We rent welding equipment from about sixty depots, and customers keep asking for a bench machine that turns pipes, flanges and rings under the torch. We want a benchtop welding positioner that survives careless users and that our own depots can repair.

1. Table 320 mm across, turning both ways at 1 to 15 rpm, 36 Nm rated. It must take our 200 mm chucks (three M8 screws on a 98 mm circle) and M8 clamping bolts.
2. Carry 50 kg with the table flat and 25 kg at any tilt, the load's centre up to 150 mm off the face and 100 mm off the axis.
3. Tilt from flat to upright by hand, with no more than 100 N. It must hold 100 Nm at any angle without power.
4. A 50 mm pipe or purge hose must pass through the middle.
5. Welding current of 300 A at 35% duty must not damage the moving parts.
6. Hold a torch of 16 to 35 mm barrel, 2 kg with its lead, over joints from 120 mm diameter out to the rim of the flat table.
7. Upright, swing work of 500 mm diameter; the torch holder may come off for this.
8. Without the torch holder: footprint within 600 x 600 mm, and height within 500 mm with the table flat. Complete, under 50 kg, for two people to lift.
9. 230 V single phase, 120 W drive. Both hands stay free while welding. An emergency stop, and no restart by itself after a power cut.
10. Spatter and grinding dust are normal. Depot staff have hand tools only, and must reach the electrics without dismantling the frame.
11. 400 units a year, at a build cost of no more than €900.

The maker is a general steel fabrication and machine shop. It has no budget for moulds or dies, and its lathes swing 250 mm.

The designer's answer:

## What the loads come to

- **Turning.** 25 kg upright, 100 mm off the axis: 245 N × 0.1 m = 24.5 Nm. The 36 Nm rating governs.
- **Tilting.** I put the table face 112 mm from the tilt axis. The load's centre is then √(262² + 100²) = 280 mm away, which gives 69 Nm. The table and spindle, 12 kg some 90 mm out, add 11 Nm, so the 100 Nm rating leaves room.
- **Tipping.** That load can hang 90 mm ahead of the front pads: 22 Nm. The machine's 39 kg balances it if its centre lies 58 mm behind their front edge. The pivot is already 190 mm behind.

## Choosing the layout

| Question | Chosen | Rejected, and why |
|---|---|---|
| Carrying the head | Two side plates | One plate: 76 kg of head, table and work, 160 mm out, is 119 Nm. A plain 5 mm plate 203 mm wide and 290 mm high would lean about 4.5° |
| Tilt | Handwheel, worm and toothed sector | Clamped pivot: once released, 100 Nm on a 300 mm lever is 333 N in the user's hand |
| Rotation | Small reducer beside the spindle, then spur gears | The same reducer on the spindle axis: its 14 mm hollow shaft blocks the 50 mm passage, and its 18 Nm is half the 36 needed |
| Welding return | Brush on the table | Through the bearings: 300 A would pit balls and races |

The tilt axis is 333 mm above the bench, so the flat table stands at 445 mm. Upright work clears the feet's inner edges up to a 330 mm radius.

## A spindle with a hole through it

The spindle has a 57 mm bore and the table a 58 mm one. Two sealed 70 x 100 x 16 bearings sit 45 mm apart. With 25 kg upright, the moment at the upper bearing is 245 N × 0.208 m = 51 Nm, or 1.1 kN on the lower one and 1.4 kN on the upper. Equal inner and outer spacers, 29 mm long, keep the locknut and guard from loading the balls.

The motor lies crosswise below the head. Its body passes 6.7 mm outside the bore's line.

The table is 14 mm thick, with three 9 mm slots. Under them 12 mm stays free, enough for an M8 cap head on its washer (9.6 mm). Below that, a steel hood keeps spatter out of the gears.

## Turning: 36 Nm from 120 W

- Motor: 120 W at 1800 rpm gives 0.64 Nm.
- Ratio: 40:1 worm reducer × 69/23 spur teeth = 120:1, so 15 rpm.
- At an estimated 47% efficiency: 0.64 × 120 × 0.47 = 36 Nm.
- Reducer output: 36/3 = 12 Nm, against its 18 Nm rating.
- Tooth force on the module 2 pair: 36 Nm / 0.069 m = 520 N.

The current limit allows 60 Nm briefly. That is 20 Nm at the reducer, over its 18 Nm rating, so this stays open. Before release the limit must come down from 1.25 to 1.1 A, which gives 12 × 1.1/0.75 = 17.6 Nm, or the reducer's maker must allow 20 Nm for starting a stiff load.

## Tilting: 100 Nm from one hand

A single-start worm drives a 54-tooth module 3 wheel, of which only a 19-tooth sector is made. A quarter turn of the head takes 13.5 turns of the handwheel.

At 100 Nm the tooth force is 100/0.081 = 1.23 kN. Friction included, the worm needs about 5.6 Nm, or some 60 N at the grip's 91 mm radius. I allow up to 80 N.

The lead angle is 4.5°, so the worm holds by itself while friction stays above about 0.075. Greased bronze on steel gives roughly 0.1 at rest. The margin is thin, so an M5 lock screw on the near pivot steadies the head. That screw can't hold 100 Nm, so an M8 knob through the far plate clamps the worm shaft too: 100/54 = 1.9 Nm there holds the load even without tooth friction. The screw rubs at 11 mm radius and the bushes at 8 mm, so at a friction of 0.1 it must press with 1.9/(0.1 × 0.019) = 1 kN. That takes about 1.6 Nm on the 46 mm knob. It presses between worm and rear block, where its marks touch no bush.

Two 20 mm pins stop the head at 0° and 90°. A user winding hard into one could put an estimated 3.8 kN on it. At 18.5 mm from the plate that bends the pin to 90 MPa. Its weld and the 5 mm plate around it carry the same 70 Nm, and have still to be worked out.

## Welding current and torch

A 20 x 25 mm copper-graphite brush runs on the table's underside, outside the slots. Its holder is insulated from the head. At 35% duty, 300 A heats like 177 A, or 36 A/cm². The brush can wear 8 mm.

The torch post stands 278 mm from the flat table's axis, on the far side. The holder reaches 232 mm, so the ring gets to 46 mm from the axis.

## How 400 a year are made

No moulds or dies means cut plate, bar and tube. With €900 to spend, bronze is kept to bushes and a 19-tooth sector, whose sand-cast blank saves cutting it from solid. The casting needs a pattern, so the buyer must be asked whether the budget allows one; if not, the sector is cut from solid after all.

| Pieces | Material | Process and what it asks |
|---|---|---|
| Feet, mast arm | S235 tube | Sawn; feet mitred, arm coped to its socket |
| Side plates, ribs, cheeks | S235 | Laser; seats faced and bored after welding |
| Head channel, mast bracket | S235 | Laser, bent; room at the bends |
| Sleeve, pinion boss | S355 | Turned with stock, finished on the welded head |
| Spindle, trunnions, shafts | C45 | Turned; bearing seats ground |
| Gear; pinion | C45; 16MnCr5 | Turned, hobbed; pinion case-hardened |
| Worm; sector | C45; phosphor bronze | Worm turned and hardened; sector cast with 2° draft, hobbed |
| Pivot and worm bushes | Phosphor bronze | Turned, pressed in |
| Tie bars, pivot housings, caps, pillars | Free-cutting steel | Turned from bar |
| Table | S235 | Over the 250 mm swing, so a laser blank, milled |
| Gear hood | DC01 | Laser, rolled, stitched |
| Control box | DC01, 1.2 mm | Cut, bent; inner corners and tab slots sealed, foam strip in the cover's bend |
| Panel | Phenolic laminate | Laser, engraved |
| Brush holder; insulator | Brass; phenolic laminate | Milled; routed |
| Torch clamp; clamp blocks | S235; aluminium | Turned; milled |

Motor, reducer, bearings, handwheel, brush, switches and pedal are bought.

## Wiring

The speed board feeds the motor 0 to 200 V. Pedal and direction switches work on an isolated 12 V rail. After a stop or power cut, nothing starts until the pedal and mode switch have both been off. The motor lead has a slack loop behind the pivot, and no cable crosses the rotary joint. Rubber-lined clips take the pull of the welding return cable.

## Assembly and depot repair

1. Weld, bore and paint the frames and head.
2. Put the pinion shaft and its bearing into the head. Press the spindle, gear and bearings together as a cartridge and slide it in.
3. Fit the pinion, reducer, motor and hood.
4. Bolt on the trunnions, sector, brush holder and table.
5. Close the side frames round the head, with two tie bars between them.
6. Fit the worm unit and its clamp knob, and check both stops.
7. Add the control box, pedal and mast.

The box cover lifts off after six screws, with the box still on the frame. The cartridge comes out the way it went in, so a depot without a press can swap it whole.

## Check against the brief

| Need | Verdict |
|---|---|
| 1 Table, speed, torque, chuck | Size (320 mm), ratio (15 rpm) and holes (three M8 on 98 mm, 9 mm slots for M8 bolts) met; 36 Nm rests on an estimated efficiency, so it is to be tested, as is steadiness at 1 rpm |
| 2 Loads | Torques met on paper: 24.5 of 36 Nm turning, 80 of 100 Nm tilting; 50 kg on the flat table makes 490 N × 0.1 m = 49 Nm. There is no brake, so holding an off-centre load at rest is to be tested; if it creeps, a motor must be found that has a spring-applied brake of more than 24.5/120 = 0.2 Nm and is no longer than this one, whose tail passes 5 mm from the worm's shield |
| 3 Tilt | 60 to 80 N by estimate; holding under vibration to be tested |
| 4 Passage | Met through the head: 57 mm, 50 needed. A rigid pipe reaching more than about 225 mm below the pivot hits one tie bar near 47° of tilt, and beyond about 245 mm the other near 16° |
| 5 Welding current | Missed when the return is clamped on the frame, as the table is not insulated. To be tested: brush heating at 36 A/cm² |
| 6 Torch | Reach met: 46 mm from the axis, 60 needed, and the rim comes within 278 - 160 = 118 mm of the post, inside the 232 mm reach; 35 mm barrel met by the 36 mm ring; 16 mm barrel met, as the 30 mm wing screw closes the 36 mm ring with its 5 mm wall down to 36 + 5 - 30 = 11 mm, where one of 25 mm would bottom just when it touches; holding 2 kg to be tested |
| 7 Swing | Met with the mast off: 660 mm, 500 needed; with it on, the post limits deep work to about 410 mm |
| 8 Size | Met: about 500 x 535 mm of 600 x 600 with the mast's bracket left on, 445 mm high of 500 |
| 8 Mass | Budget 39.3 kg; the pieces add up to about 43 kg, over budget but under 50. To be weighed |
| 9 Supply and safety | 230 V, 120 W and free hands (pedal) met; stop and restart lock to be tested |
| 10 Dirt and repair | Access to the control box met; changing the motor in the frame, and sealing, to be tested. Louvres, or gaps of about 4 mm along the box's edges, would let grinding dust in to the mains wiring. So the box has no louvres, and its sheets meet within 0.5 mm but for a few small openings. Sealant fills the notches at the four inner corners and the 1 mm slots beside the floor's two tabs; foam strip stuck in the cover's bend closes the 2.5 mm left over each end wall's outer corner. The board's heat is to be tested that way |
| 11 Cost | Not costed: parts and shop hours have to be priced against the €900 before release. The small bronze sector, bought drive parts and cut plate serve it |

One weakness depends on the user: the table is not insulated from the earthed frame. The welder's return must go on the brush's lug, because a clamp on the frame sends current through the bearings. Someone will put it there, so the table, and any pipe in the bore, must be insulated from the spindle, with room left for a 50 mm pipe, and the table's runout has to be tested. Three things have to be worked out: how the six table screws are insulated where spatter falls on their heads, how a long chuck screw is kept off the spindle's flange, which lies right under the 98 mm circle, and a bore liner with a wall well under (57 - 50)/2 = 3.5 mm. The model doesn't have this insulation, and it can't be released without it.

design.py (build123d, millimetres) builds the pieces and their assembly, and ends with product, the parts list, where each made piece names the folder of its shop programs. Its other words: bodies: what moves as one, the first standing still; joins: how the copies of a body hold; joints: a tree, each at 0 in the pose drawn; after: joints that move first; holds_by: the pair that keeps a setting, or hand, or load; stops: copies that meet at the end of a range; couples: gears, screws, belts and cables; followers: pushed along until they touch; springs: their two ends; cables: drawn only; order: each copy with the way it comes from, and how far; show: about six seconds of the product at work; comes_out: pulls right out; carries: the load of its use; yearly: how many are made in a year; spec: the ratings, loads, sizes and flows of such a product; turn: leaves its place by turning; drives: what moves each axis; tools: tool points with their payload; unit: two parts of one bought reducer or screw. Part 1 of 4:

FILE: design.py
"""Benchtop welding positioner: a 320 mm table that turns under power and tilts by hand."""

import functools
import math

from build123d import *


# ---------------------------------------------------------------- axes and pose
PIVOT_Z = 333  # tilt axis above the bench
TILT = 48  # 0 is the table flat, 90 upright
SPIN = -9
CHAMFER = 0.5  # lead-in of bores, spigots and shaft ends
SLIP = 0.05  # play of pilots and keyed seats, off the shaft
RUN, PIVOT_RUN = 0.1, 0.2  # play of the worm's journals and of the trunnions; pressing a bush in closes 0.05 of it
SPOT_FACE = 0.5  # seats on welded plates are faced this deep after welding
PRESS = 0.05  # interference of the bronze bushes
BEARING_GRIP = 0.01  # ground seats of the inner rings, k5 and m5; the outer rings slide into H7
WELD_GAP, FIT_UP = 0.3, 0.5  # round a spigot, and between a plate and a bend

# ---------------------------------------------------------------- standard threads and fasteners
PITCH = {3: 0.5, 4: 0.7, 5: 0.8, 6: 1, 8: 1.25}
CLEAR = {3: 3.4, 4: 4.5, 5: 5.5, 6: 6.6, 8: 9}
TAP_DRILL = {3: 2.5, 4: 3.3, 5: 4.2, 6: 5, 8: 6.8}
DRILL_POINT = 140
CAP_HEAD = {4: (7, 3), 5: (8.5, 4), 6: (10, 5), 8: (13, 6)}  # across, key
COUNTERBORE = {4: (8, 4.4), 6: (11, 6.5)}  # across, deep
SINK = 2.24  # countersunk head, in diameters
PAN_HEAD = {3: (5.6, 2.4), 4: (8, 3.1)}
NUT = {3: (5.5, 2.4), 4: (7, 3.2), 6: (10, 5.2), 8: (13, 6.8)}
WASHER = {4: (4.3, 9, 0.8), 6: (6.4, 12, 1.6), 8: (8.4, 16, 1.6)}
CLINCH = {4: (5.4, 7.9), 5: (6.4, 8.7)}  # shank, body
STANDOFF_HOLE, STANDOFF_H = 4.2, 8

# ---------------------------------------------------------------- frame
FOOT_REAR, FOOT_FRONT, FOOT_Y = -293, 192, 177
FOOT_SIDE, FOOT_WALL, FOOT_R = 40, 2, 3
FOOT_LENGTH = FOOT_FRONT - FOOT_REAR
PAD_L, PAD_W, PAD_T, PAD_INSET = 50, 34, 3, 2
FOOT_TOP = PAD_T + FOOT_SIDE
PLATE_T, PLATE_Y, PLATE_R = 5, 159, 8  # PLATE_Y: the inner faces
PLATE_OUT = PLATE_Y + PLATE_T
LEAN = 20
PLATE_REAR, PLATE_FRONT, PLATE_TOP = -247, -44, 380
NOSE_Z, BROW_X = 329, 24
RIB_H, RIB_R = 13, 9
TIE_D = 16
TIE_SPIGOT, TIE_SPIGOT_L = 12, 4  # in bored holes, they set the two pivots in line
TIE_WASHER = (8.4, 21, 4)  # DIN 7349, thick enough to span the spigot's hole
TIE_BARS = [(-68, 90), (-170, 172)]
STOP_D, STOP_L, STOP_SPIGOT, STOP_ARM = 20, 24, 14, 78  # welded on both sides, for 3.8 kN from load and handwheel together
CLIP_AT = (-172, 205)  # motor lead clip

# ---------------------------------------------------------------- tilt pivots
HOUSING_D, HOUSING_T, HOUSING_SPIGOT, HOUSING_PCD = 76, 10, 48, 64
HOUSING_SEAT, HOUSING_SEAT_D, HOUSING_GRIP = PLATE_OUT - SPOT_FACE, HOUSING_D + 2, PLATE_T - SPOT_FACE
TRUNNION_D, BUSH_D, BUSH_FLANGE_D, BUSH_FLANGE_T = 35, 40, 47, 3
PIVOT_PLAY = 0.5  # each side, for the welded head's width
CAP_D, CAP_T, CAP_PCD = 64, 4, 22
LOCK_L, LOCK_GAP = 35, 0.4
LOCK_GROOVE_D, LOCK_GROOVE_W = 34, 6  # keeps the lock screw's marks out of the bush
TRUNNION_FLANGE_D, TRUNNION_PCD, TRUNNION_SPIGOT, TRUNNION_SPIGOT_L = 70, 54, 36, 4
DOWEL_D, DOWEL_L, DOWEL_SEAT = 6, 12, 5.98

# ---------------------------------------------------------------- head: x forward, y along the tilt axis, z along the spindle
HEAD_HALF, HEAD_TOP, HEAD_T, HEAD_R, APRON_Z = 91, 46, 4, 4, -9
HEAD_NEAR = -144
HEAD_FAR = 102
CHEEK_T, CHEEK_INSET, CHEEK_Z, CHEEK_LOBE, CHEEK_SEAT_D = 6, 0.5, -22, 38, TRUNNION_FLANGE_D + 2
NEAR_FACE, FAR_FACE = HEAD_NEAR + CHEEK_INSET + SPOT_FACE, HEAD_FAR - CHEEK_INSET - SPOT_FACE
TRUNNION_Y = -NEAR_FACE
TRUNNION_FLANGE_T = PLATE_Y - BUSH_FLANGE_T - PIVOT_PLAY - TRUNNION_Y
TRUNNION_L = HOUSING_SEAT + HOUSING_T + PIVOT_PLAY - TRUNNION_Y
LOCK_GROOVE = [HOUSING_SEAT + (HOUSING_T + side * LOCK_GROOVE_W) / 2 - TRUNNION_Y for side in (-1, 1)]

# ---------------------------------------------------------------- table and spindle
TABLE_D, TABLE_T, TABLE_TOP, TABLE_BORE, TABLE_EDGE = 320, 14, 112, 58, 1
TABLE_UNDER = TABLE_TOP - TABLE_T
TABLE_PCD, TABLE_SCREWS = 105, 6
SLOTS, SLOT_W, SLOT_FROM, SLOT_TO = 3, 9, 65, 124
SLOT_ROOM = 12  # free under the slots all round, for an M8 nut or cap head on its washer
CHUCK_HOLES = [(49, 8), (58.5, 6)]  # radius, thread; the inner three are 85 apart, for the 200 mm lever chuck
RINGS, RING_DEPTH = (83, 112, 140), 0.4
PILOT_D, PILOT_DEPTH = 66, 3
SPINDLE_BORE, FLANGE_D, GEAR_SEAT, SPINDLE_END, WAIST_D = 57, 120, 72, -13, 69.5
MAIN_BEARING = (70, 100, 16)  # ISO 15, 61914
BEARING_SPAN, SPACER_D = 45, 78
SLEEVE_TOP, SLEEVE_D, SLEEVE_SPIGOT, SLEEVE_LIP, SLEEVE_LIP_T = 62, 118, 112, 94, 4
UPPER_BEARING_Z = SLEEVE_TOP - MAIN_BEARING[2]
LOWER_BEARING_Z = UPPER_BEARING_Z - BEARING_SPAN
LOCKNUT_D, LOCKNUT_T, LOCKNUT_PITCH, RELIEF_W, RELIEF_D = 92, 12, 2, 4, 67  # DIN 981 KM14

# ---------------------------------------------------------------- rotation drive: 1800 rpm / 40 / 3 = 15 rpm
MODULE, GEAR_TEETH, PINION_TEETH, GEAR_FACE, BACKLASH = 2, 69, 23, 16, 0.1
PRESSURE_ANGLE = 20
CENTRES = MODULE * (GEAR_TEETH + PINION_TEETH) / 2
PINION_BEARING = 242  # direction of the pinion from the spindle
GUARD_T, GUARD_GAP, LID_GAP = 1.5, 1.5, 1  # the hood's sheet, and its room over the gears and round the spindle's flange
LID_Z = TABLE_UNDER - SLOT_ROOM - GUARD_T
GEAR_TOP = LID_Z - GUARD_GAP
GEAR_L, FLANGE_T = GEAR_TOP - SLEEVE_TOP, TABLE_UNDER - GEAR_TOP
GEAR_KEY, GEAR_KEY_DEPTH = (8, 7, 16), 4  # DIN 6885
SHAFT_KEY, SHAFT_KEY_DEPTH, LONG_KEY_L = (5, 5, 14), 3, 40  # DIN 6885
BOSS_D, BOSS_SPIGOT, BOSS_BORE = 46, 36, 28
SMALL_BEARING = (15, 32, 9)  # ISO 15, 6002
SHAFT_D, SHAFT_COLLAR, PINION_HUB = 14, 19, 20
HUB_TAPER = 3  # the hubs narrow to bear on the inner rings alone
END_WASHER_D, END_WASHER_T = 24, 4
RECESS_D, TOOTH_LEAD = END_WASHER_D + 1, 1  # the pinion takes its washer flush, and its teeth are chamfered to slide into mesh
SHAFT_FLOAT = 2  # the 6002 alone locates the pinion shaft, whose keyed end slides in the reducer
FLOOR_T, FLOOR_PCD, FLOOR_ACCESS, FLANGE_ACCESS = 4, 108, 14, 9.5
BAND_R, BAND_SMALL_R, BAND_LAND, BAND_H = 74, 28, 1.5, LID_Z - SLEEVE_TOP - FLOOR_T
GUARD_LUG, GUARD_LUG_HOLE = 14, 8
PILLAR_D, PILLAR_CIRCLE, HIDDEN_PILLAR = 14, 90, (-20, 33)
MOUNT_T, MOUNT_TOP, MOUNT_EDGE = 6, -19, 11
PILLAR_L = HEAD_TOP - HEAD_T - MOUNT_TOP
# Size 030 worm reducer: 14 mm hollow shaft, 55 mm spigot, four M6 on 65 mm
REDUCER_RATIO, REDUCER_CENTRES, REDUCER_T, REDUCER_SIDE, REDUCER_BACK = 40, 30, 56, 80, 57
REDUCER_SPIGOT, REDUCER_PCD, REDUCER_INPUT = 55, 65, 55
REDUCER_TOP = MOUNT_TOP - MOUNT_T
HOLLOW_L = 63
HOLLOW_TOP = REDUCER_TOP + (HOLLOW_L - REDUCER_T) / 2
SHAFT_END = HOLLOW_TOP - HOLLOW_L + CHAMFER
MOTOR_D, MOTOR_L, MOTOR_FLANGE, MOTOR_FLANGE_T, MOTOR_PCD = 76, 130, 80, 8, 94
MOTOR_SHAFT, MOTOR_SHAFT_L, MOTOR_SHOULDER, MOTOR_KEY, MOTOR_GLAND_Z = 9, 20, 1, (3, 3, 14), 26
MOTOR_RPM = 1800

# ---------------------------------------------------------------- tilt drive: single start, lead angle 4.5 degrees, self-locking
# A hardened worm in a bronze sector; teeth and bushes run in EP2 grease. The grip takes 60 to 80 N at 100 Nm.
# The sector is hobbed straight across and run in on its worm, in place of a throat
WORM_MODULE, WHEEL_TEETH, SECTOR_TEETH, SECTOR_FACE, WORM_BACKLASH = 3, 54, 19, 16, 0.3
WORM_PD, WORM_L, WORM_HUB, WORM_HUB_L, PIN_D = 38, 44, 28, 14, 5
LEAD_ANGLE = 4.5
WHEEL_PD = WORM_MODULE * WHEEL_TEETH / math.cos(math.radians(LEAD_ANGLE))
WORM_LEAD = math.pi * WHEEL_PD / WHEEL_TEETH
WORM_CENTRES = (WHEEL_PD + WORM_PD) / 2
WORM_Y = TRUNNION_Y - SECTOR_FACE / 2
SECTOR_L, SECTOR_BORE, SECTOR_DRAFT, SECTOR_FILLET = TRUNNION_Y - FAR_FACE, 29, 2, 3
BLOCK_T, BLOCK_H, BLOCK_NOSE, BLOCK_CORNER, BLOCK_SCREWS = 24, 38, 24, 8, 22
BLOCK_DOWELS, BLOCK_DOWEL_DEPTH, BLOCK_SEAT_D = 14, 10, 46  # two dowels set each block, and with it mesh and end play
FRONT_BLOCK, REAR_BLOCK = 28, -96  # their inner faces, along the worm
SHIELD_T, SHIELD_LOW, SHIELD_HIGH, SHIELD_KNEE, SHIELD_R = 2, 23, 42, -55, 5  # covers the mesh
WORM_SHAFT_D, WORM_SHAFT_MIDDLE = 16, 22
END_PLAY = 0.2
WORM_BUSH_D, WORM_BUSH_FLANGE_D, WORM_BUSH_FLANGE_T = 20, 26, 2
WHEEL_D, WHEEL_RIM, WHEEL_DISH, WHEEL_HUB_D, WHEEL_HUB_L, WHEEL_SEAT = 200, 18, 35, 36, 24, -146  # DIN 950
WORM_BACK = -WORM_L / 2 - WORM_HUB_L
WORM_FRONT = FRONT_BLOCK - WORM_BUSH_FLANGE_T - END_PLAY / 2
WORM_PIN_Z = WORM_BACK + WORM_HUB_L / 2
WORM_SHAFT_FRONT = FRONT_BLOCK + BLOCK_T + 2 * END_PLAY
WORM_SHAFT_REAR = WHEEL_SEAT - WHEEL_HUB_L + CHAMFER
CLAMP_KNOB = (46, 8, 25, 28)  # across, thread, length, neck; one clamps the worm shaft, one the torch post

# ---------------------------------------------------------------- earth brush
BRUSH_Y, BRUSH_SIZE, BRUSH_PLAY, BRUSH_EDGE = -78, (20, 25, 64), 0.2, 2
POCKET_RELIEF, POCKET_RELIEF_IN = 7, 2.3  # drilled corners of the milled brush pocket
BRUSH_LIFT = 8  # it can be pushed this far off the table, and may wear as far
INSULATOR_T, INSULATOR_W, INSULATOR_Z = 8, 50, (-6, 74)
INSULATOR_SCREWS = [(-18, 12), (18, 12)]
HOLDER_SCREWS = [(-7, 57), (7, 57)]
HOLDER_X = HEAD_HALF + INSULATOR_T
HOLDER_DEEP, HOLDER_W, HOLDER_Z, HOLDER_BACK = 35, 33, (41, 71), 11  # the brush runs outside the bolt heads under the slots
SPINE_T, SPINE_W, LEDGE_Z, HOLDER_R = 6, 14, (-2, 8), 4
BRUSH_X = HOLDER_BACK + BRUSH_SIZE[0] / 2
SPRING_D, SPRING_WIRE, SPRING_COILS, SPRING_FREE, SPRING_SEAT, SPRING_SEAT_D = 10, 1, 10, 47, 2, 11  # 20 N new, 11 N worn
BRUSH_BOTTOM = TABLE_UNDER - BRUSH_SIZE[2]
SPRING_L = BRUSH_BOTTOM - LEDGE_Z[1] + 2 * SPRING_SEAT
RIVET_D, RIVET_X, RIVET_Z = 5, 4, 4
LUG_Z, PIGTAIL_Y, PIGTAIL_D, PIGTAIL_BOW = -38, 10, 6, 9
CLIP_REACH, CLIP_R, CLIP_T = 11, 5, 2  # P-clips: from the screw to the loop, the loop's outside, the foot
LEAD_CLIP_AT = (BRUSH_X - CLIP_REACH, sum(LEDGE_Z) / 2)  # two clips on the ledge take the pull of the return cable

# ---------------------------------------------------------------- control box
SHEET, SHEET_R, COVER_PLAY = 1.2, 2, 0.6
COVER_REAR, COVER_FRONT, VISOR = -186, 57, 21
COVER_OUT, COVER_IN, BOX_BOTTOM, BOX_TOP = -274, -179, 114, 324
LIP_H = 60  # the visor's inner side stops short so that it clears the brake's punch
BOX_REAR, BOX_FRONT = COVER_REAR + 2, COVER_FRONT - 2
BOX_OUT, BOX_IN, BOX_ROOF = COVER_OUT + SHEET, COVER_IN - SHEET - COVER_PLAY, BOX_TOP - SHEET
LIP_REAR, ROOF_EDGE = CAP_D / 2 + 3, BOX_IN - SHEET - SHEET_R  # from the pivot cap backward the cover has no inner side
ROOF_NOTCH_X, ROOF_NOTCH = -10, (40, 4)  # it passes the cap's screw, so that the cover lifts off in place
RETURN_W, TAB_W, CORNER_RELIEF = 18, 14, 4
SIDE_SCREWS = [(-176, 298), (46, 298), (-158, 123), (28, 123)]
TOP_SCREWS = [(-132, -190), (22, -190)]
BOX_SCREWS = [(-135, 134), (-45, 134), (-125, 238), (-10, 238)]
BOX_SPACER_D, BOX_SPACER_L, BOX_SPACER_EDGE = 14, -PLATE_OUT - BOX_IN, 0.3
HANDLE_AT, HANDLE_L, HANDLE_W, HANDLE_H, HANDLE_CENTRES = (-61, -225), 125, 20, 36, 106
HANDLE_PLATE, HANDLE_PLATE_Y, HANDLE_WINDOW = (170, 68, 3), -236, (80, 44)  # takes the handle's load to the wall and the top screws
PANEL_T, PANEL_W, PANEL_Y, PANEL_Z = 1, 91, (BOX_OUT + BOX_IN) / 2, (115, 321)
CONTROL_Y, CONTROL_STEP, TOP_ROW, MIDDLE_ROW, KNOB_Z = -224, 24, 286, 239, 202
STOP_AT, KNOB_AT, LAMP_AT = (CONTROL_Y, TOP_ROW), (CONTROL_Y, KNOB_Z), (CONTROL_Y - CONTROL_STEP, TOP_ROW)
TOGGLES = [(CONTROL_Y + CONTROL_STEP, TOP_ROW), (CONTROL_Y + CONTROL_STEP, MIDDLE_ROW), (CONTROL_Y - CONTROL_STEP, MIDDLE_ROW)]  # power, direction, mode
TOGGLE_BUSH, BUTTON_BUSH, LAMP_BUSH, POT_BUSH, SOCKET_BUSH, BREAKER_BUSH, BUSH_PLAY = 12, 16, 10, 8, 16, 10, 0.3
PANEL_HOLES = [(STOP_AT, BUTTON_BUSH), (KNOB_AT, POT_BUSH), (LAMP_AT, LAMP_BUSH), *[(at, TOGGLE_BUSH) for at in TOGGLES]]
SCALE_R, SCALE_SWEEP, SCALE_TICKS, TICK_W, TICK_DEPTH = (15, 19.5), 300, 21, 0.4, 0.3
KNOB_D, KNOB_H, KNOB_GAP = 24, 18, 3
SOCKETS, POLES = [(-204, 235), (-204, 200), (-248, 200)], (3, 2, 2)  # motor, pedal, wire feeder; no signal plug fits the motor's socket
BREAKER_AT, INLET_AT = (-248, 235), (-226, 152)
INLET_CUT, INLET_SCREWS = (28, 32), 36  # IEC 60320 C14 with fuse drawer
EARTH_AT = (-160, 180)
BOARD_AT, BOARD_L, BOARD_W, BOARD_T, BOARD_HOLE, BOARD_HOLES = (-61, 205), 150, 130, 2, 3.2, (140, 120)
TERMINAL_EDGE, POWER_PITCH, SIGNAL_PITCH = 7, 7.5, 5.08
TERMINALS = {"mains": (-52, -1, 2, POWER_PITCH), "motor": (54, -1, 2, POWER_PITCH), "feeder": (-54, 1, 2, POWER_PITCH),  # x, edge, poles, pitch
             "pedal": (-20, 1, 2, SIGNAL_PITCH), "mode": (-5, 1, 2, SIGNAL_PITCH), "direction": (14, 1, 3, SIGNAL_PITCH), "speed": (52, 1, 3, SIGNAL_PITCH)}

# ---------------------------------------------------------------- pedal
PEDAL_AT, PEDAL_TURN = (124, 413), -24.5
PEDAL_L, PEDAL_W, PEDAL_T = 152, 67, 6
CASE_X, CASE_W, CASE_TOP, GASKET_T = (8, 72), 53, 42, 1.5
TREADLE_PIVOT, TREADLE_PIN, TREADLE_TRAVEL, TREADLE_SPRING_X = (52, 17), 6, 7, 108

# ---------------------------------------------------------------- torch mast
# The post stands ahead of the far plate. Its ring reaches to 46 mm from the flat table's axis, up to 200 mm over it, and over the top of a pipe on the upright one.
MAST_FACE, MAST_Y, MAST_Z = -10, 218, 180
MAST_PLATE, MAST_SCREWS = (76, 40, 5), (58, 20)
BRACKET_T, BRACKET_R, BRACKET_FOOT, BRACKET_SCREWS, BRACKET_SCREWS_X = 6, 6, 62, (26, 20), -39
ARM_SIDE, ARM_WALL, ARM_R, ARM_L = 25, 2, 3, 177
MAST_X = MAST_FACE + MAST_PLATE[2] + ARM_L
SOCKET_D, SOCKET_H, SOCKET_FLOOR, SOCKET_DRAIN, SOCKET_BOLTS = 38, 44, 4, 18, (15, 31)
POST_D, POST_WALL, POST_L, POST_PLAY = 25, 2, 500, 0.2
POST_PIN_D, POST_PIN_L, POST_PIN_Z = 4, 30, 340  # keeps the cross clamp from dropping
POST_PLUG_L, POST_PLUG_T = 12, 2
CLAMP_Z, CLAMP_TURN, SWIVEL_TURN = 396, 50, -50
CLAMP_D, CLAMP_H, CLAMP_SLIT, EAR_L, EAR_W, EAR_SCREW = 38, 42, 2, 37, 20, 27
SWIVEL_X, SWIVEL_D, LUG_T = 38, 30, 16
GUIDE_X, GUIDE_Y, GUIDE_SIDE, GUIDE_KNOB_X, WINDOW = (-4, 74), 27, 24, 20, (58, 22, 14)
VEE_W, VEE_DEPTH = 11, 10  # the knob wedges the rod between the edges of this slot, where it holds 3.4 Nm
ROD_D, ROD_TIP, ROD_SPIGOT, ROD_SPIGOT_L = 12, 84, 8, 5
ROD_L = 155
ROD_OUT = ROD_L - ROD_TIP + GUIDE_KNOB_X - 5  # until its tail is just under the knob
RING_D, RING_L, RING_FLAT, RING_ROLL = 46, 24, 1, 20
RING_BORE, WING_L, TORCH_D = 36, 30, 22  # for torches from 16 mm to the 35 mm barrel of a machine torch


# ================================================================ sketch and feature helpers
def polar(radius, angle):
    return radius * math.cos(math.radians(angle)), radius * math.sin(math.radians(angle))


def circle_of(diameter, count, start=0):
    return [polar(diameter / 2, start + k * 360 / count) for k in range(count)]


def corners_of(length, width, centre=(0, 0)):
    return [(centre[0] + i * length / 2, centre[1] + j * width / 2) for i in (-1, 1) for j in (-1, 1)]


def facing(point, direction):
    return Location(Plane(point, z_dir=direction))


def chamfered(profile):
    """The corners (r, z) of a turned section; a third number chamfers that corner."""
    points = []
    for k, (r, z, *cut) in enumerate(profile):
        for other in (profile[k - 1], profile[(k + 1) % len(profile)]) if cut else ():
            share = cut[0] / math.dist((r, z), other[:2])
            points.append((r + (other[0] - r) * share, z + (other[1] - z) * share))
        if not cut:
            points.append((r, z))
    return points


def outline(points, plane=Plane.XY):
    with BuildSketch(plane) as sketch:
        with BuildLine():
            Polyline(*points, close=True)
        make_face()
    return sketch.sketch


def half_section(profile):
    return outline(chamfered(profile), Plane.XZ)


def tube_profile(bore, outside, low, high, edge=CHAMFER):
    return [(bore / 2, low, edge), (outside / 2, low, edge), (outside / 2, high, edge), (bore / 2, high, edge)]


def groove(floor, over, low, high):
    return half_section([(floor / 2, low), (over / 2 + 1, low), (over / 2 + 1, high), (floor / 2, high)])


def drilled_depth(size, depth):
    return depth + 3 * PITCH[size]


@functools.cache
def blind_thread(size, depth):
    """A blind tapped hole below z = 0, with the tap drill's run-on and point."""
    r, end = TAP_DRILL[size] / 2, drilled_depth(size, depth)
    point = r / math.tan(math.radians(DRILL_POINT / 2))
    with BuildPart() as hole:
        revolve(half_section([(0, 0), (size / 2, 0), (size / 2, -depth), (r, -depth), (r, -end), (0, -end - point)]), Axis.Z)
    return hole.part


def keyseat(width, length, radius, depth, z):
    """The sketch of a round-ended keyseat on the +x side of a shaft, at its floor."""
    with BuildSketch(Plane.YZ.offset(radius - depth)) as seat:
        with Locations((0, z)):
            SlotOverall(length, width, rotation=90)
    return seat.sketch


def keyway_reach(bore, key, depth):
    return bore / 2 - depth + key[1] + 0.3


def keyed_bore(bore, key, depth):
    with BuildSketch() as hole:
        Circle(bore / 2)
        Rectangle(keyway_reach(bore, key, depth), key[0], align=(Align.MIN, Align.CENTER))
    return hole.sketch


def toothed(module, teeth, backlash, helix=0):
    """A hobbed wheel's outline, with a tooth on +x."""
    slant = math.cos(math.radians(helix))
    pitch = module * teeth / slant / 2
    pressure = math.atan(math.tan(math.radians(PRESSURE_ANGLE)) / slant)
    base, tip, root = pitch * math.cos(pressure), pitch + module, pitch - 1.25 * module
    involute = lambda angle: math.tan(angle) - angle
    half = lambda r: math.degrees((math.pi / 2 / teeth - backlash / 2 / pitch) + involute(pressure) - involute(math.acos(min(base / r, 1))))
    low, step = root + 0.3 * module, 360 / teeth
    heel = min(half(low) + math.degrees(0.2 * module / root), 0.47 * step)
    flank = [low, (2 * low + pitch) / 3, pitch, (pitch + tip) / 2, tip]
    with BuildLine() as tooth:
        for side in (-1, 1):
            Spline(*[polar(r, side * half(r)) for r in flank])
            Line(polar(low, side * half(low)), polar(root, side * heel))
        ThreePointArc(polar(tip, -half(tip)), (tip, 0), polar(tip, half(tip)))
        Line(polar(root, heel), polar(root, step - heel))
    return Face(Wire([edge.rotate(Axis.Z, k * step) for k in range(teeth) for edge in tooth.edges()]))


UP_FROM_BASE = (Align.CENTER, Align.CENTER, Align.MIN)
DOWN_FROM_TOP = (Align.CENTER, Align.CENTER, Align.MAX)


# ================================================================ frame
def leaning(x, z):
    """Where the plate's edge that starts at x on the foot passes height z."""
    return x + (z - FOOT_TOP) * math.tan(math.radians(LEAN)), z


def on_worm(along, up=0):
    """A point (x, z) beside the tilt worm, which lies square to the plate's leaning edges."""
    a, b = polar(along, -LEAN), polar(up - WORM_CENTRES, 90 - LEAN)
    return a[0] + b[0], PIVOT_Z + a[1] + b[1]


HOUSING_SCREWS = [(x, PIVOT_Z + z) for x, z in circle_of(HOUSING_PCD, 4, 45)]
STOP_PINS = [(-STOP_ARM, PIVOT_Z + CHEEK_Z - STOP_D / 2), (CHEEK_Z - STOP_D / 2, PIVOT_Z - STOP_ARM)]
BLOCK_MIDDLES = (FRONT_BLOCK + BLOCK_T / 2, REAR_BLOCK - BLOCK_T / 2)
BLOCK_SEATS = [on_worm(along) for along in BLOCK_MIDDLES]
BLOCK_HOLES = [on_worm(along, side * BLOCK_SCREWS / 2) for along in BLOCK_MIDDLES for side in (-1, 1)]
BLOCK_PINS = [on_worm(along + side * BLOCK_DOWELS / 2) for along in BLOCK_MIDDLES for side in (-1, 1)]
SHAFT_CLAMP = on_worm((WORM_BACK + REAR_BLOCK) / 2)  # on the worm shaft's free middle, where marks do no harm
BRACKET_HOLES = corners_of(*BRACKET_SCREWS, (MAST_FACE + BRACKET_SCREWS_X, MAST_Z))
RIB_START = PLATE_T * math.tan(math.radians(LEAN))
FRONT_RIB_L = math.floor((NOSE_Z - FOOT_TOP) / math.cos(math.radians(LEAN)) - PLATE_R / 2)
REAR_RIB_L = math.floor((PLATE_TOP - FOOT_TOP) / math.cos(math.radians(LEAN)) - RIB_START - PLATE_R / 2)


def make_foot():
    with BuildPart() as foot:
        with BuildSketch(Plane.YZ):
            RectangleRounded(FOOT_SIDE, FOOT_SIDE, FOOT_R)
            RectangleRounded(FOOT_SIDE - 2 * FOOT_WALL, FOOT_SIDE - 2 * FOOT_WALL, FOOT_R - FOOT_WALL, mode=Mode.SUBTRACT)
        extrude(amount=FOOT_LENGTH / 2, both=True)
        with BuildSketch():
            Trapezoid(FOOT_LENGTH + 2, FOOT_SIDE + 2, 45)
        extrude(amount=FOOT_SIDE, both=True, mode=Mode.INTERSECT)
    return foot.part


def make_foot_pad():
    with BuildPart() as pad:
        with BuildSketch():
            RectangleRounded(PAD_L, PAD_W, 3)
        extrude(amount=PAD_T)
    return pad.part


def plate_outline():
    with BuildSketch() as plate:
        add(outline([(PLATE_REAR, FOOT_TOP), (PLATE_FRONT, FOOT_TOP), leaning(PLATE_FRONT, NOSE_Z), (BROW_X, PLATE_TOP), leaning(PLATE_REAR, PLATE_TOP)]))
        fillet(plate.vertices().filter_by_position(Axis.Y, NOSE_Z - 1, PLATE_TOP + 1), PLATE_R)
        with Locations((0, PIVOT_Z)):
            Circle(HOUSING_SPIGOT / 2, mode=Mode.SUBTRACT)
        with Locations(*TIE_BARS):
            Circle(TIE_SPIGOT / 2, mode=Mode.SUBTRACT)
        with Locations(*HOUSING_SCREWS):
            Circle(4 / 2, mode=Mode.SUBTRACT)
    return plate.sketch


def make_near_plate():
    with BuildPart() as plate:
        extrude(plate_outline(), PLATE_T, dir=(0, 0, 1))
        with Locations(*STOP_PINS):
            Hole((STOP_SPIGOT + WELD_GAP) / 2)
        with Locations(*BOX_SCREWS):
            Hole(CLEAR[5] / 2)
        with Locations(CLIP_AT):
            Hole(4 / 2)
        with Locations((0, PIVOT_Z, PLATE_T)):
            Hole(HOUSING_SEAT_D / 2, SPOT_FACE)
    return plate.part


def make_far_plate():
    with BuildPart() as plate:
        extrude(plate_outline(), PLATE_T, dir=(0, 0, 1))
        for points, d in ((BLOCK_HOLES, CLEAR[8]), (BLOCK_PINS, DOWEL_D), (BRACKET_HOLES, 6), ([SHAFT_CLAMP], CLAMP_KNOB[1])):
            with Locations(*points):
                Hole(d / 2)
        with Locations((0, PIVOT_Z, 0)):
            Hole(HOUSING_SEAT_D / 2, SPOT_FACE)
        with Locations(*[(x, z, PLATE_T) for x, z in BLOCK_SEATS]):
            Hole(BLOCK_SEAT_D / 2, SPOT_FACE)
    return plate.part


def rib(length, corner):
    with BuildPart() as strip:
        with BuildSketch() as side:
            Rectangle(length, RIB_H, align=Align.MIN)
            fillet(side.vertices().group_by(Axis.X)[-1].sort_by(Axis.Y)[-1], corner)
        extrude(amount=PLATE_T / 2, both=True)
    return strip.part


def make_front_rib():
    return rib(FRONT_RIB_L, 2)


def make_rear_rib():
    return rib(REAR_RIB_L, RIB_R)


STOP_PIN = [(0, -PLATE_T + 1), (STOP_SPIGOT / 2, -PLATE_T + 1, CHAMFER), (STOP_SPIGOT / 2, 0), (STOP_D / 2, 0), (STOP_D / 2, STOP_L, 1), (0, STOP_L)]


def make_stop_pin():
    with BuildPart() as pin:
        revolve(half_section(STOP_PIN), Axis.Z)
    return pin.part


TIE_END, TIE_PILOT, TIE_THREAD = PLATE_Y + TIE_SPIGOT_L, (TIE_SPIGOT - SLIP) / 2, 20
TIE_BAR = [(0, -TIE_END), (TIE_PILOT, -TIE_END, CHAMFER), (TIE_PILOT, -PLATE_Y), (TIE_D / 2, -PLATE_Y), (TIE_D / 2, PLATE_Y), (TIE_PILOT, PLATE_Y), (TIE_PILOT, TIE_END, CHAMFER), (0, TIE_END)]


def make_tie_bar():
    with BuildPart() as bar:
        revolve(half_section(TIE_BAR), Axis.Z)
        with Locations(*[facing((0, 0, way * TIE_END), (0, 0, way)) for way in (-1, 1)]):
            add(blind_thread(8, TIE_THREAD), mode=Mode.SUBTRACT)
    return bar.part


# ================================================================ tilt pivots
HOUSING = [(BUSH_D / 2, -HOUSING_GRIP, CHAMFER), ((HOUSING_SPIGOT - SLIP) / 2, -HOUSING_GRIP, CHAMFER), ((HOUSING_SPIGOT - SLIP) / 2, 0),
           (HOUSING_D / 2, 0), (HOUSING_D / 2, HOUSING_T, 1), (BUSH_D / 2, HOUSING_T)]


def make_pivot_housing():
    with BuildPart() as housing:
        revolve(half_section(HOUSING), Axis.Z)
        with Locations(*[(x, y, HOUSING_T) for x, y in circle_of(HOUSING_PCD, 4, 45)]):
            CounterBoreHole(CLEAR[4] / 2, COUNTERBORE[4][0] / 2, COUNTERBORE[4][1])
        with Locations(facing((0, 0, HOUSING_T / 2), (0, 1, 0))):  # the lock screw; an oil hole on the far side
            Cylinder(5 / 2, HOUSING_D, align=UP_FROM_BASE, mode=Mode.SUBTRACT)
    return housing.part


def bush_profile(bore, outside, length, flange_d, flange_t):
    """A flanged bush: the flange lies under z = 0."""
    return [(bore / 2, -flange_t, CHAMFER), (flange_d / 2, -flange_t), (flange_d / 2, 0), ((outside + PRESS) / 2, 0), ((outside + PRESS) / 2, length, CHAMFER), (bore / 2, length)]


PIVOT_BUSH = bush_profile(TRUNNION_D, BUSH_D, HOUSING_GRIP + HOUSING_T, BUSH_FLANGE_D, BUSH_FLANGE_T)


def make_pivot_bush():
    with BuildPart() as bush:
        revolve(half_section(PIVOT_BUSH), Axis.Z)
        with Locations(facing((0, 0, HOUSING_GRIP + HOUSING_T / 2), (0, 1, 0))):
            Cylinder(CLEAR[5] / 2, BUSH_D, align=UP_FROM_BASE, mode=Mode.SUBTRACT)
    return bush.part


CAP = [(0, 0), (CAP_D / 2, 0), (CAP_D / 2, CAP_T, 1), (0, CAP_T)]


def make_near_cap():
    with BuildPart() as cap:
        revolve(half_section(CAP), Axis.Z)
        Hole(CLEAR[8] / 2)
    return cap.part


def make_far_cap():
    with BuildPart() as cap:
        revolve(half_section(CAP), Axis.Z)
        with Locations(*circle_of(CAP_PCD, 3)):
            Hole(CLEAR[6] / 2)
    return cap.part


TRUNNION_SCREWS, DOWEL_AT, CAP_THREAD = circle_of(TRUNNION_PCD, 4, 45), (TRUNNION_PCD / 2, 0), 13
TRUNNION = [(0, -TRUNNION_SPIGOT_L), ((TRUNNION_SPIGOT - SLIP) / 2, -TRUNNION_SPIGOT_L, CHAMFER), ((TRUNNION_SPIGOT - SLIP) / 2, 0), (TRUNNION_FLANGE_D / 2, 0),
            (TRUNNION_FLANGE_D / 2, TRUNNION_FLANGE_T, CHAMFER), ((TRUNNION_D - PIVOT_RUN) / 2, TRUNNION_FLANGE_T), ((TRUNNION_D - PIVOT_RUN) / 2, TRUNNION_L, 1), (0, TRUNNION_L)]


def make_trunnion():
    with BuildPart() as trunnion:
        revolve(half_section(TRUNNION), Axis.Z)
        revolve(groove(LOCK_GROOVE_D, TRUNNION_D, *LOCK_GROOVE), Axis.Z, mode=Mode.SUBTRACT)
        with Locations(*[(x, y, TRUNNION_FLANGE_T) for x, y in TRUNNION_SCREWS]):
            CounterBoreHole(CLEAR[6] / 2, COUNTERBORE[6][0] / 2, COUNTERBORE[6][1])
        with Locations(DOWEL_AT):
            Hole(DOWEL_SEAT / 2)
        with Locations((0, 0, TRUNNION_L)):
            add(blind_thread(8, CAP_THREAD), mode=Mode.SUBTRACT)
        with Locations(*[(x, y, TRUNNION_L) for x, y in circle_of(CAP_PCD, 3)]):
            add(blind_thread(6, CAP_THREAD), mode=Mode.SUBTRACT)
    return trunnion.part


# ================================================================ head
PINION_AT = polar(CENTRES, PINION_BEARING)
PILLARS = [polar(PILLAR_CIRCLE / 2, 225), polar(PILLAR_CIRCLE / 2, 315), HIDDEN_PILLAR]  # from the pinion's axis
HEAD_PILLARS = [(PINION_AT[0] + x, PINION_AT[1] + y) for x, y in PILLARS]


def make_head_channel():
    with BuildPart() as channel:
        with BuildSketch(Plane.XZ.offset(-HEAD_FAR)):
            with BuildLine():
                inner, top = HEAD_HALF - HEAD_T / 2, HEAD_TOP - HEAD_T / 2
                FilletPolyline((-inner, APRON_Z), (-inner, top), (inner, top), (inner, APRON_Z), radius=HEAD_R + HEAD_T / 2)
            trace(line_width=HEAD_T)
        extrude(amount=HEAD_FAR - HEAD_NEAR)
        Hole((SLEEVE_SPIGOT + WELD_GAP) / 2)
        with Locations(PINION_AT):
            Hole((BOSS_SPIGOT + WELD_GAP) / 2)
        with Locations(*HEAD_PILLARS):
            Hole(CLEAR[6] / 2)
        with Locations(*[facing((HEAD_HALF, BRUSH_Y + y, z), (1, 0, 0)) for y, z in INSULATOR_SCREWS]):
            Hole(4 / 2, HEAD_T)
    return channel.part


def cheek(bottom, outside):
    half, top = HEAD_HALF - HEAD_T - FIT_UP, HEAD_TOP - HEAD_T
    with BuildPart() as plate:
        with BuildSketch() as face:
            add(outline([(-half, bottom), (half, bottom), (half, top), (-half, top)]))
            fillet(face.vertices().group_by(Axis.Y)[-1], HEAD_R + 1)
            fillet(face.vertices().group_by(Axis.Y)[0], 2)
            Circle(CHEEK_LOBE)
        extrude(amount=CHEEK_T, dir=(0, 0, 1))
        Hole(TRUNNION_SPIGOT / 2)
        with Locations(*TRUNNION_SCREWS):
            Hole(6 / 2)
        with Locations(DOWEL_AT):
            Hole(DOWEL_SEAT / 2)
        with Locations((0, 0, outside)):
            Hole(CHEEK_SEAT_D / 2, SPOT_FACE)
    return plate.part


def make_near_cheek():
    return cheek(CHEEK_Z, CHEEK_T)


def make_far_cheek():
    return cheek(APRON_Z, 0)


ACCESS_ANGLE, FLOOR_THREAD = 60, 8  # the guard's screws are driven through the spindle's flange and gear
ACCESS_HOLES = circle_of(FLOOR_PCD, 3, ACCESS_ANGLE)
SLEEVE_SCREWS, FLOOR_SCREWS = circle_of(FLOOR_PCD, 3, ACCESS_ANGLE + SPIN), circle_of(FLOOR_PCD, 3, ACCESS_ANGLE + SPIN - PINION_BEARING)


def sleeve_profile(bore=MAIN_BEARING[1], top=SLEEVE_TOP):
    bottom = LOWER_BEARING_Z - SLEEVE_LIP_T
    return [(SLEEVE_LIP / 2, bottom), (SLEEVE_SPIGOT / 2, bottom, 1), (SLEEVE_SPIGOT / 2, HEAD_TOP), (SLEEVE_D / 2, HEAD_TOP), (SLEEVE_D / 2, top),
            (bore / 2, top, CHAMFER + (MAIN_BEARING[1] - bore) / 2 + top - SLEEVE_TOP), (bore / 2, LOWER_BEARING_Z), (SLEEVE_LIP / 2, LOWER_BEARING_Z)]


def make_bearing_sleeve():
    with BuildPart() as sleeve:
        revolve(half_section(sleeve_profile()), Axis.Z)
        with Locations(*[(x, y, SLEEVE_TOP) for x, y in SLEEVE_SCREWS]):
            add(blind_thread(4, FLOOR_THREAD), mode=Mode.SUBTRACT)
    return sleeve.part


SMALL_BEARING_Z = SLEEVE_TOP - SMALL_BEARING[2]


def boss_profile(bore=SMALL_BEARING[1], top=SLEEVE_TOP):
    bottom = HEAD_TOP - HEAD_T
    return [(BOSS_BORE / 2, bottom), (BOSS_SPIGOT / 2, bottom, CHAMFER), (BOSS_SPIGOT / 2, HEAD_TOP), (BOSS_D / 2, HEAD_TOP), (BOSS_D / 2, top, CHAMFER + top - SLEEVE_TOP),
            (bore / 2, top, CHAMFER + (SMALL_BEARING[1] - bore) / 2 + top - SLEEVE_TOP), (bore / 2, SMALL_BEARING_Z), (BOSS_BORE / 2, SMALL_BEARING_Z)]


def make_pinion_boss():
    with BuildPart() as boss:
        revolve(half_section(boss_profile()), Axis.Z)
    return boss.part


# The guard lies with the pinion on its +x. Its floor keeps the bearings in their seats; band, lid and lugs are a hood that keeps spatter and fingers out.
BAND_TANGENT = math.degrees(math.acos((BAND_R - BAND_SMALL_R) / CENTRES))
BAND_FLANK = CENTRES * math.sin(math.radians(BAND_TANGENT))
GUARD_LUGS = [Rot(0, 0, angle) * Pos(BAND_R + GUARD_T, along) for angle, along in ((BAND_TANGENT, -BAND_FLANK / 2), (-BAND_TANGENT, BAND_FLANK / 2), (180, 0))]
HOOD_SCREWS = [tuple((place * Pos(GUARD_LUG_HOLE, 0)).position)[:2] for place in GUARD_LUGS]


def guard_outline(grow):
    with BuildSketch() as shape:
        big, small = polar(BAND_R + grow, BAND_TANGENT), polar(BAND_SMALL_R + grow, BAND_TANGENT)
        with BuildLine():
            ThreePointArc(big, (-BAND_R - grow, 0), (big[0], -big[1]))
            ThreePointArc((CENTRES + small[0], small[1]), (CENTRES + BAND_SMALL_R + grow, 0), (CENTRES + small[0], -small[1]))
            for side in (-1, 1):
                Line((big[0], side * big[1]), (CENTRES + small[0], side * small[1]))
        make_face()
    return shape.sketch


def make_guard_floor():
    access = Vector(HEAD_PILLARS[2]).rotate(Axis.Z, -PINION_BEARING)
    with BuildPart() as floor:
        with BuildSketch():
            add(guard_outline(GUARD_T + BAND_LAND))
            with Locations(*GUARD_LUGS):
                RectangleRounded(2 * GUARD_LUG, GUARD_LUG, 3)
        extrude(amount=FLOOR_T, dir=(0, 0, 1))
        Hole(SLEEVE_LIP / 2)
        with Locations(*HOOD_SCREWS):
            Hole(4 / 2)
        with Locations((CENTRES, 0)):
            Hole(BOSS_BORE / 2)
        with Locations(access):
            Hole(FLOOR_ACCESS / 2)
        with Locations(*[(x, y, FLOOR_T) for x, y in FLOOR_SCREWS]):
            CounterSinkHole(CLEAR[4] / 2, SINK * 4 / 2, counter_sink_angle=90)
    return floor.part


def make_guard_band():
    with BuildPart() as band:
        extrude(guard_outline(GUARD_T), BAND_H, dir=(0, 0, 1))
        extrude(guard_outline(0), BAND_H, dir=(0, 0, 1), mode=Mode.SUBTRACT)
    return band.part


def make_guard_lid():
    with BuildPart() as lid:
        extrude(guard_outline(GUARD_T), GUARD_T, dir=(0, 0, 1))
        Hole(FLANGE_D / 2 + LID_GAP)
    return lid.part


def make_guard_lug():
    with BuildPart() as lug:
        with BuildSketch() as face:
            Rectangle(GUARD_LUG, GUARD_LUG, align=(Align.MIN, Align.CENTER))
            fillet(face.vertices().group_by(Axis.X)[-1], 3)
        extrude(amount=GUARD_T)
        with Locations((GUARD_LUG_HOLE, 0)):
            Hole(CLEAR[4] / 2)
    return lug.part


# ================================================================ spindle and table
TABLE_HOLES = circle_of(TABLE_PCD, TABLE_SCREWS, 30)
GEAR_KEY_Z = SLEEVE_TOP + GEAR_L / 2
RELIEF_Z = LOWER_BEARING_Z - 1
SPINDLE_SEAT, SPINDLE_SHOULDER = MAIN_BEARING[0] + BEARING_GRIP, SLEEVE_TOP + CHAMFER
WAIST = (LOWER_BEARING_Z + MAIN_BEARING[2] + 2, UPPER_BEARING_Z - 2)  # relieved between the bearings' seats


def spindle_profile(seat=SPINDLE_SEAT):
    threaded, step, pilot_top = MAIN_BEARING[0] / 2, RELIEF_Z + RELIEF_W / 2, TABLE_UNDER + PILOT_DEPTH - CHAMFER
    return [(SPINDLE_BORE / 2, SPINDLE_END, CHAMFER), (threaded, SPINDLE_END, 1.5), (threaded, step - 1), (seat / 2, step), (seat / 2, SPINDLE_SHOULDER),
            ((GEAR_SEAT - SLIP) / 2, SPINDLE_SHOULDER, 0.3), ((GEAR_SEAT - SLIP) / 2, GEAR_TOP), (FLANGE_D / 2, GEAR_TOP, CHAMFER), (FLANGE_D / 2, TABLE_UNDER, CHAMFER),
            ((PILOT_D - SLIP) / 2, TABLE_UNDER), ((PILOT_D - SLIP) / 2, pilot_top, CHAMFER), (SPINDLE_BORE / 2, pilot_top, 1)]


def make_spindle():
    with BuildPart() as spindle:
        revolve(half_section(spindle_profile()), Axis.Z)
        revolve(groove(RELIEF_D, SPINDLE_SEAT, RELIEF_Z, RELIEF_Z + RELIEF_W), Axis.Z, mode=Mode.SUBTRACT)
        revolve(groove(WAIST_D, SPINDLE_SEAT, *WAIST), Axis.Z, mode=Mode.SUBTRACT)
        with Locations(*TABLE_HOLES):
            Hole(6 / 2)
        with Locations(*ACCESS_HOLES):
            Hole(FLANGE_ACCESS / 2)
        extrude(keyseat(GEAR_KEY[0], GEAR_KEY[2], GEAR_SEAT / 2, GEAR_KEY_DEPTH, GEAR_KEY_Z), GEAR_KEY[1], mode=Mode.SUBTRACT)
    return spindle.part


SPACER_L, SPACER_PLAY = BEARING_SPAN - MAIN_BEARING[2], 0.2  # both spacers are as long, so that neither locknut nor guard loads the balls
COLLAR_D, COLLAR_Z = SLEEVE_LIP - 1, (SPACER_L / 2 - 2, SPACER_L / 2 + 2)  # keeps the outer spacer in line until it is in the sleeve
SPACER = tube_profile(MAIN_BEARING[0] + SPACER_PLAY, SPACER_D, 0, SPACER_L)
SPACER[2:2] = [(SPACER_D / 2, COLLAR_Z[0]), (COLLAR_D / 2, COLLAR_Z[0], CHAMFER), (COLLAR_D / 2, COLLAR_Z[1], CHAMFER), (SPACER_D / 2, COLLAR_Z[1])]
OUTER_SPACER = tube_profile(SLEEVE_LIP, MAIN_BEARING[1] - SPACER_PLAY, 0, SPACER_L)


def make_bearing_spacer():
    with BuildPart() as spacer:
        revolve(half_section(SPACER), Axis.Z)
    return spacer.part


def make_outer_spacer():
    with BuildPart() as spacer:
        revolve(half_section(OUTER_SPACER), Axis.Z)
    return spacer.part


def gear_blank(teeth, bore, hub):
    tip, under = MODULE * (teeth + 2) / 2, GEAR_L - GEAR_FACE
    return [(bore / 2, 0, CHAMFER), (hub / 2 + HUB_TAPER, 0, HUB_TAPER), (hub / 2 + HUB_TAPER, under), (tip, under), (tip, GEAR_L), (bore / 2, GEAR_L, CHAMFER)]


def spur_gear(teeth, bore, hub, key, key_depth):
    with BuildPart() as gear:
        extrude(Pos(0, 0, GEAR_L - GEAR_FACE) * toothed(MODULE, teeth, BACKLASH), GEAR_FACE, dir=(0, 0, 1))
        Cylinder(hub / 2 + HUB_TAPER, GEAR_L, align=UP_FROM_BASE)
        chamfer(gear.edges().group_by(Axis.Z)[0], HUB_TAPER)
        revolve(half_section([(0, 0), (bore / 2 + CHAMFER, 0), (bore / 2, CHAMFER), (bore / 2, GEAR_L - CHAMFER), (bore / 2 + CHAMFER, GEAR_L), (0, GEAR_L)]), Axis.Z, mode=Mode.SUBTRACT)
        extrude(keyed_bore(bore, key, key_depth), GEAR_L, mode=Mode.SUBTRACT)
    return gear.part


LIGHTENING_D, LIGHTENING_HOLES = 20, circle_of(TABLE_PCD, 9, ACCESS_ANGLE)


def make_spindle_gear():
    with BuildPart() as gear:
        add(spur_gear(GEAR_TEETH, GEAR_SEAT, SPACER_D, GEAR_KEY, GEAR_KEY_DEPTH))
        with Locations(*LIGHTENING_HOLES):
            Hole(LIGHTENING_D / 2)
    return gear.part


def pinion_blank():
    bore, hub, web, tip, top, _ = gear_blank(PINION_TEETH, SHAFT_D, PINION_HUB)
    return [bore, hub, web, (*tip, TOOTH_LEAD), top, (RECESS_D / 2, GEAR_L, CHAMFER), (RECESS_D / 2, GEAR_L - END_WASHER_T), (SHAFT_D / 2, GEAR_L - END_WASHER_T)]


def make_pinion():
    tip, under = MODULE * (PINION_TEETH + 2) / 2, GEAR_L - GEAR_FACE
    with BuildPart() as pinion:
        add(spur_gear(PINION_TEETH, SHAFT_D, PINION_HUB, SHAFT_KEY, SHAFT_KEY_DEPTH))
        revolve(half_section([(tip - TOOTH_LEAD - 1, under - 1), (tip + 1, under - 1), (tip + 1, under + TOOTH_LEAD + 1)]), Axis.Z, mode=Mode.SUBTRACT)
        with Locations((0, 0, GEAR_L)):
            Hole(RECESS_D / 2, END_WASHER_T)
        chamfer(pinion.edges().group_by(Axis.Z)[-1].filter_by(GeomType.CIRCLE).sort_by(SortBy.LENGTH)[-1], CHAMFER)
    return pinion.part

def make_table():
    with BuildPart() as table:
        revolve(half_section([(PILOT_D / 2, 0, CHAMFER), (TABLE_D / 2, 0, TABLE_EDGE), (TABLE_D / 2, TABLE_T, TABLE_EDGE), (TABLE_BORE / 2, TABLE_T, CHAMFER),
                              (TABLE_BORE / 2, PILOT_DEPTH), (PILOT_D / 2, PILOT_DEPTH)]), Axis.Z)
        for radius in RINGS:
            revolve(half_section([(radius - RING_DEPTH, TABLE_T), (radius, TABLE_T - RING_DEPTH), (radius + RING_DEPTH, TABLE_T)]), Axis.Z, mode=Mode.SUBTRACT)
        with BuildSketch():
            with PolarLocations((SLOT_FROM + SLOT_TO) / 2, SLOTS):
                SlotOverall(SLOT_TO - SLOT_FROM, SLOT_W)
            for radius, thread in CHUCK_HOLES:
                with PolarLocations(radius, SLOTS):
                    Circle(thread / 2)
        extrude(amount=TABLE_T, mode=Mode.SUBTRACT)
        with Locations(*[(x, y, TABLE_T) for x, y in TABLE_HOLES]):
            CounterBoreHole(CLEAR[6] / 2, COUNTERBORE[6][0] / 2, COUNTERBORE[6][1])
    return table.part


# ================================================================ rotation drive
SHAFT_TOP, SHAFT_SHOULDER, SHAFT_THREAD = GEAR_TOP - END_WASHER_T - CHAMFER, HOLLOW_TOP + SHAFT_FLOAT, 10
LONG_KEY_Z = REDUCER_TOP - REDUCER_T / 2
PINION_KEY_Z = SLEEVE_TOP + SHAFT_KEY[2] / 2 + 1
PINION_SEAT = SMALL_BEARING[0] + BEARING_GRIP


def pinion_shaft_profile(seat=PINION_SEAT):
    keyed = (SHAFT_D - SLIP) / 2
    return [(0, SHAFT_END), (keyed, SHAFT_END, 1), (keyed, SHAFT_SHOULDER), (SHAFT_COLLAR / 2, SHAFT_SHOULDER, CHAMFER), (SHAFT_COLLAR / 2, SMALL_BEARING_Z),
            (seat / 2, SMALL_BEARING_Z), (seat / 2, SLEEVE_TOP - 1), (keyed, SLEEVE_TOP - CHAMFER), (keyed, SHAFT_TOP, CHAMFER), (0, SHAFT_TOP)]


def make_pinion_shaft():
    with BuildPart() as shaft:
        revolve(half_section(pinion_shaft_profile()), Axis.Z)
        for length, z in ((SHAFT_KEY[2], PINION_KEY_Z), (LONG_KEY_L, LONG_KEY_Z)):
            extrude(keyseat(SHAFT_KEY[0], length, SHAFT_D / 2, SHAFT_KEY_DEPTH, z), SHAFT_KEY[1], mode=Mode.SUBTRACT)
        with Locations((0, 0, SHAFT_TOP)):
            add(blind_thread(5, SHAFT_THREAD), mode=Mode.SUBTRACT)
    return shaft.part


END_WASHER = [(0, 0), (END_WASHER_D / 2, 0), (END_WASHER_D / 2, END_WASHER_T, 1), (0, END_WASHER_T)]


def make_end_washer():
    with BuildPart() as washer:
        revolve(half_section(END_WASHER), Axis.Z)
        with Locations((0, 0, END_WASHER_T)):
            CounterSinkHole(CLEAR[5] / 2, SINK * 5 / 2, counter_sink_angle=90)
    return washer.part


PILLAR, PILLAR_THREAD = [(0, 0), (PILLAR_D / 2, 0, CHAMFER), (PILLAR_D / 2, PILLAR_L, CHAMFER), (0, PILLAR_L)], 13


def make_pillar():
    with BuildPart() as pillar:
        revolve(half_section(PILLAR), Axis.Z)
        with Locations(facing((0, 0, 0), (0, 0, -1)), facing((0, 0, PILLAR_L), (0, 0, 1))):
            add(blind_thread(6, PILLAR_THREAD), mode=Mode.SUBTRACT)
    return pillar.part


REDUCER_SCREWS = circle_of(REDUCER_PCD, 4)


def make_reducer_mount():
    reach = REDUCER_PCD / 2 + MOUNT_EDGE
    with BuildPart() as mount:
        with BuildSketch() as face:
            Rectangle(2 * reach, 2 * reach)
            chamfer(face.vertices().sort_by(Axis((0, 0, 0), (1, 1, 0)))[-1], REDUCER_PCD / 2)
            fillet(face.vertices(), MOUNT_EDGE - 1)
        extrude(amount=MOUNT_T)
        Hole((REDUCER_SPIGOT + WELD_GAP) / 2)
        with Locations(*REDUCER_SCREWS):
            Hole(CLEAR[6] / 2)
        with Locations(*[facing((x, y, 0), (0, 0, -1)) for x, y in PILLARS]):
            CounterSinkHole(CLEAR[6] / 2, SINK * 6 / 2, counter_sink_angle=90)
    return mount.part


# ================================================================ tilt drive
TOOTH_STEP = 360 / WHEEL_TEETH
SECTOR_SPAN = (TOOTH_STEP / 2, (SECTOR_TEETH + 0.5) * TOOTH_STEP)
SECTOR_TIP, SECTOR_RIM = WHEEL_PD / 2 + WORM_MODULE, WHEEL_PD / 2 - 4 * WORM_MODULE
SECTOR_HUB_L, SECTOR_HUB_R = SECTOR_L - SECTOR_FACE, TRUNNION_FLANGE_D / 2
SECTOR_ROOT_R = SECTOR_HUB_R + SECTOR_HUB_L * math.tan(math.radians(SECTOR_DRAFT))
SECTOR_WEB_R = math.ceil(SECTOR_ROOT_R + SECTOR_FILLET + 1)


def sector_outline(tip=SECTOR_TIP):
    """The fan: its flanks run from the toothed rim to touch the circle round the hub."""
    first, last = SECTOR_SPAN
    lag = math.degrees(math.acos(SECTOR_WEB_R / SECTOR_RIM))
    with BuildSketch() as fan:
        with BuildLine():
            ThreePointArc(polar(tip, first), polar(tip, (first + last) / 2), polar(tip, last))
            Polyline(polar(tip, last), polar(SECTOR_RIM, last), polar(SECTOR_WEB_R, last + lag))
            ThreePointArc(polar(SECTOR_WEB_R, last + lag), polar(SECTOR_WEB_R, (first + last) / 2 + 180), polar(SECTOR_WEB_R, first - lag))
            Polyline(polar(SECTOR_WEB_R, first - lag), polar(SECTOR_RIM, first), polar(tip, first))
        make_face()
    return fan.sketch


def sector_hub(stock=0):
    """Half the section of the cast hub, with its draft and the fillet at its root."""
    end = SECTOR_HUB_R - stock * math.tan(math.radians(SECTOR_DRAFT))
    with BuildSketch() as hub:
        add(outline([(0, -stock), (end, -stock), (SECTOR_ROOT_R, SECTOR_HUB_L), (SECTOR_WEB_R - 1, SECTOR_HUB_L), (SECTOR_WEB_R - 1, SECTOR_HUB_L + 1), (0, SECTOR_HUB_L + 1)]))
        fillet(hub.vertices().filter_by_position(Axis.X, SECTOR_ROOT_R - 0.01, SECTOR_ROOT_R + 0.01), SECTOR_FILLET)
    return Plane.XZ * hub.sketch


def make_tilt_sector():
    twist = math.degrees(SECTOR_FACE * math.tan(math.radians(LEAD_ANGLE)) / (WHEEL_PD / 2))
    teeth = Pos(0, 0, SECTOR_HUB_L) * Rot(0, 0, -twist / 2) * toothed(WORM_MODULE, WHEEL_TEETH, WORM_BACKLASH, LEAD_ANGLE)
    spigot = (TRUNNION_SPIGOT - SLIP) / 2
    with BuildPart() as sector:
        add(Solid.extrude_linear_with_rotation(teeth, (0, 0, SECTOR_HUB_L), (0, 0, SECTOR_FACE), twist))
        extrude(sector_outline(SECTOR_TIP + 1), SECTOR_L, dir=(0, 0, 1), mode=Mode.INTERSECT)
        revolve(half_section([(0, -TRUNNION_SPIGOT_L), (spigot, -TRUNNION_SPIGOT_L, CHAMFER), (spigot, 0), (0, 0)]), Axis.Z)
        revolve(sector_hub(), Axis.Z)
        with Locations((0, 0, SECTOR_L)):
            CounterBoreHole(SECTOR_BORE / 2, TRUNNION_SPIGOT / 2, TRUNNION_SPIGOT_L + 1)
        with Locations(*TRUNNION_SCREWS):
            Hole(CLEAR[6] / 2)
        with Locations(DOWEL_AT):
            Hole(DOWEL_D / 2)  # slides over both dowels
    return sector.part


WORM_TIP, WORM_ROOT = WORM_PD / 2 + WORM_MODULE, WORM_PD / 2 - 1.25 * WORM_MODULE
WORM_GROOVE = WORM_LEAD / 2 - 2 * (WORM_PD / 2 - WORM_ROOT) * math.tan(math.radians(PRESSURE_ANGLE))  # at its root
WORM_BEVEL = 7  # down past the root, so that the thread's ends are blunt
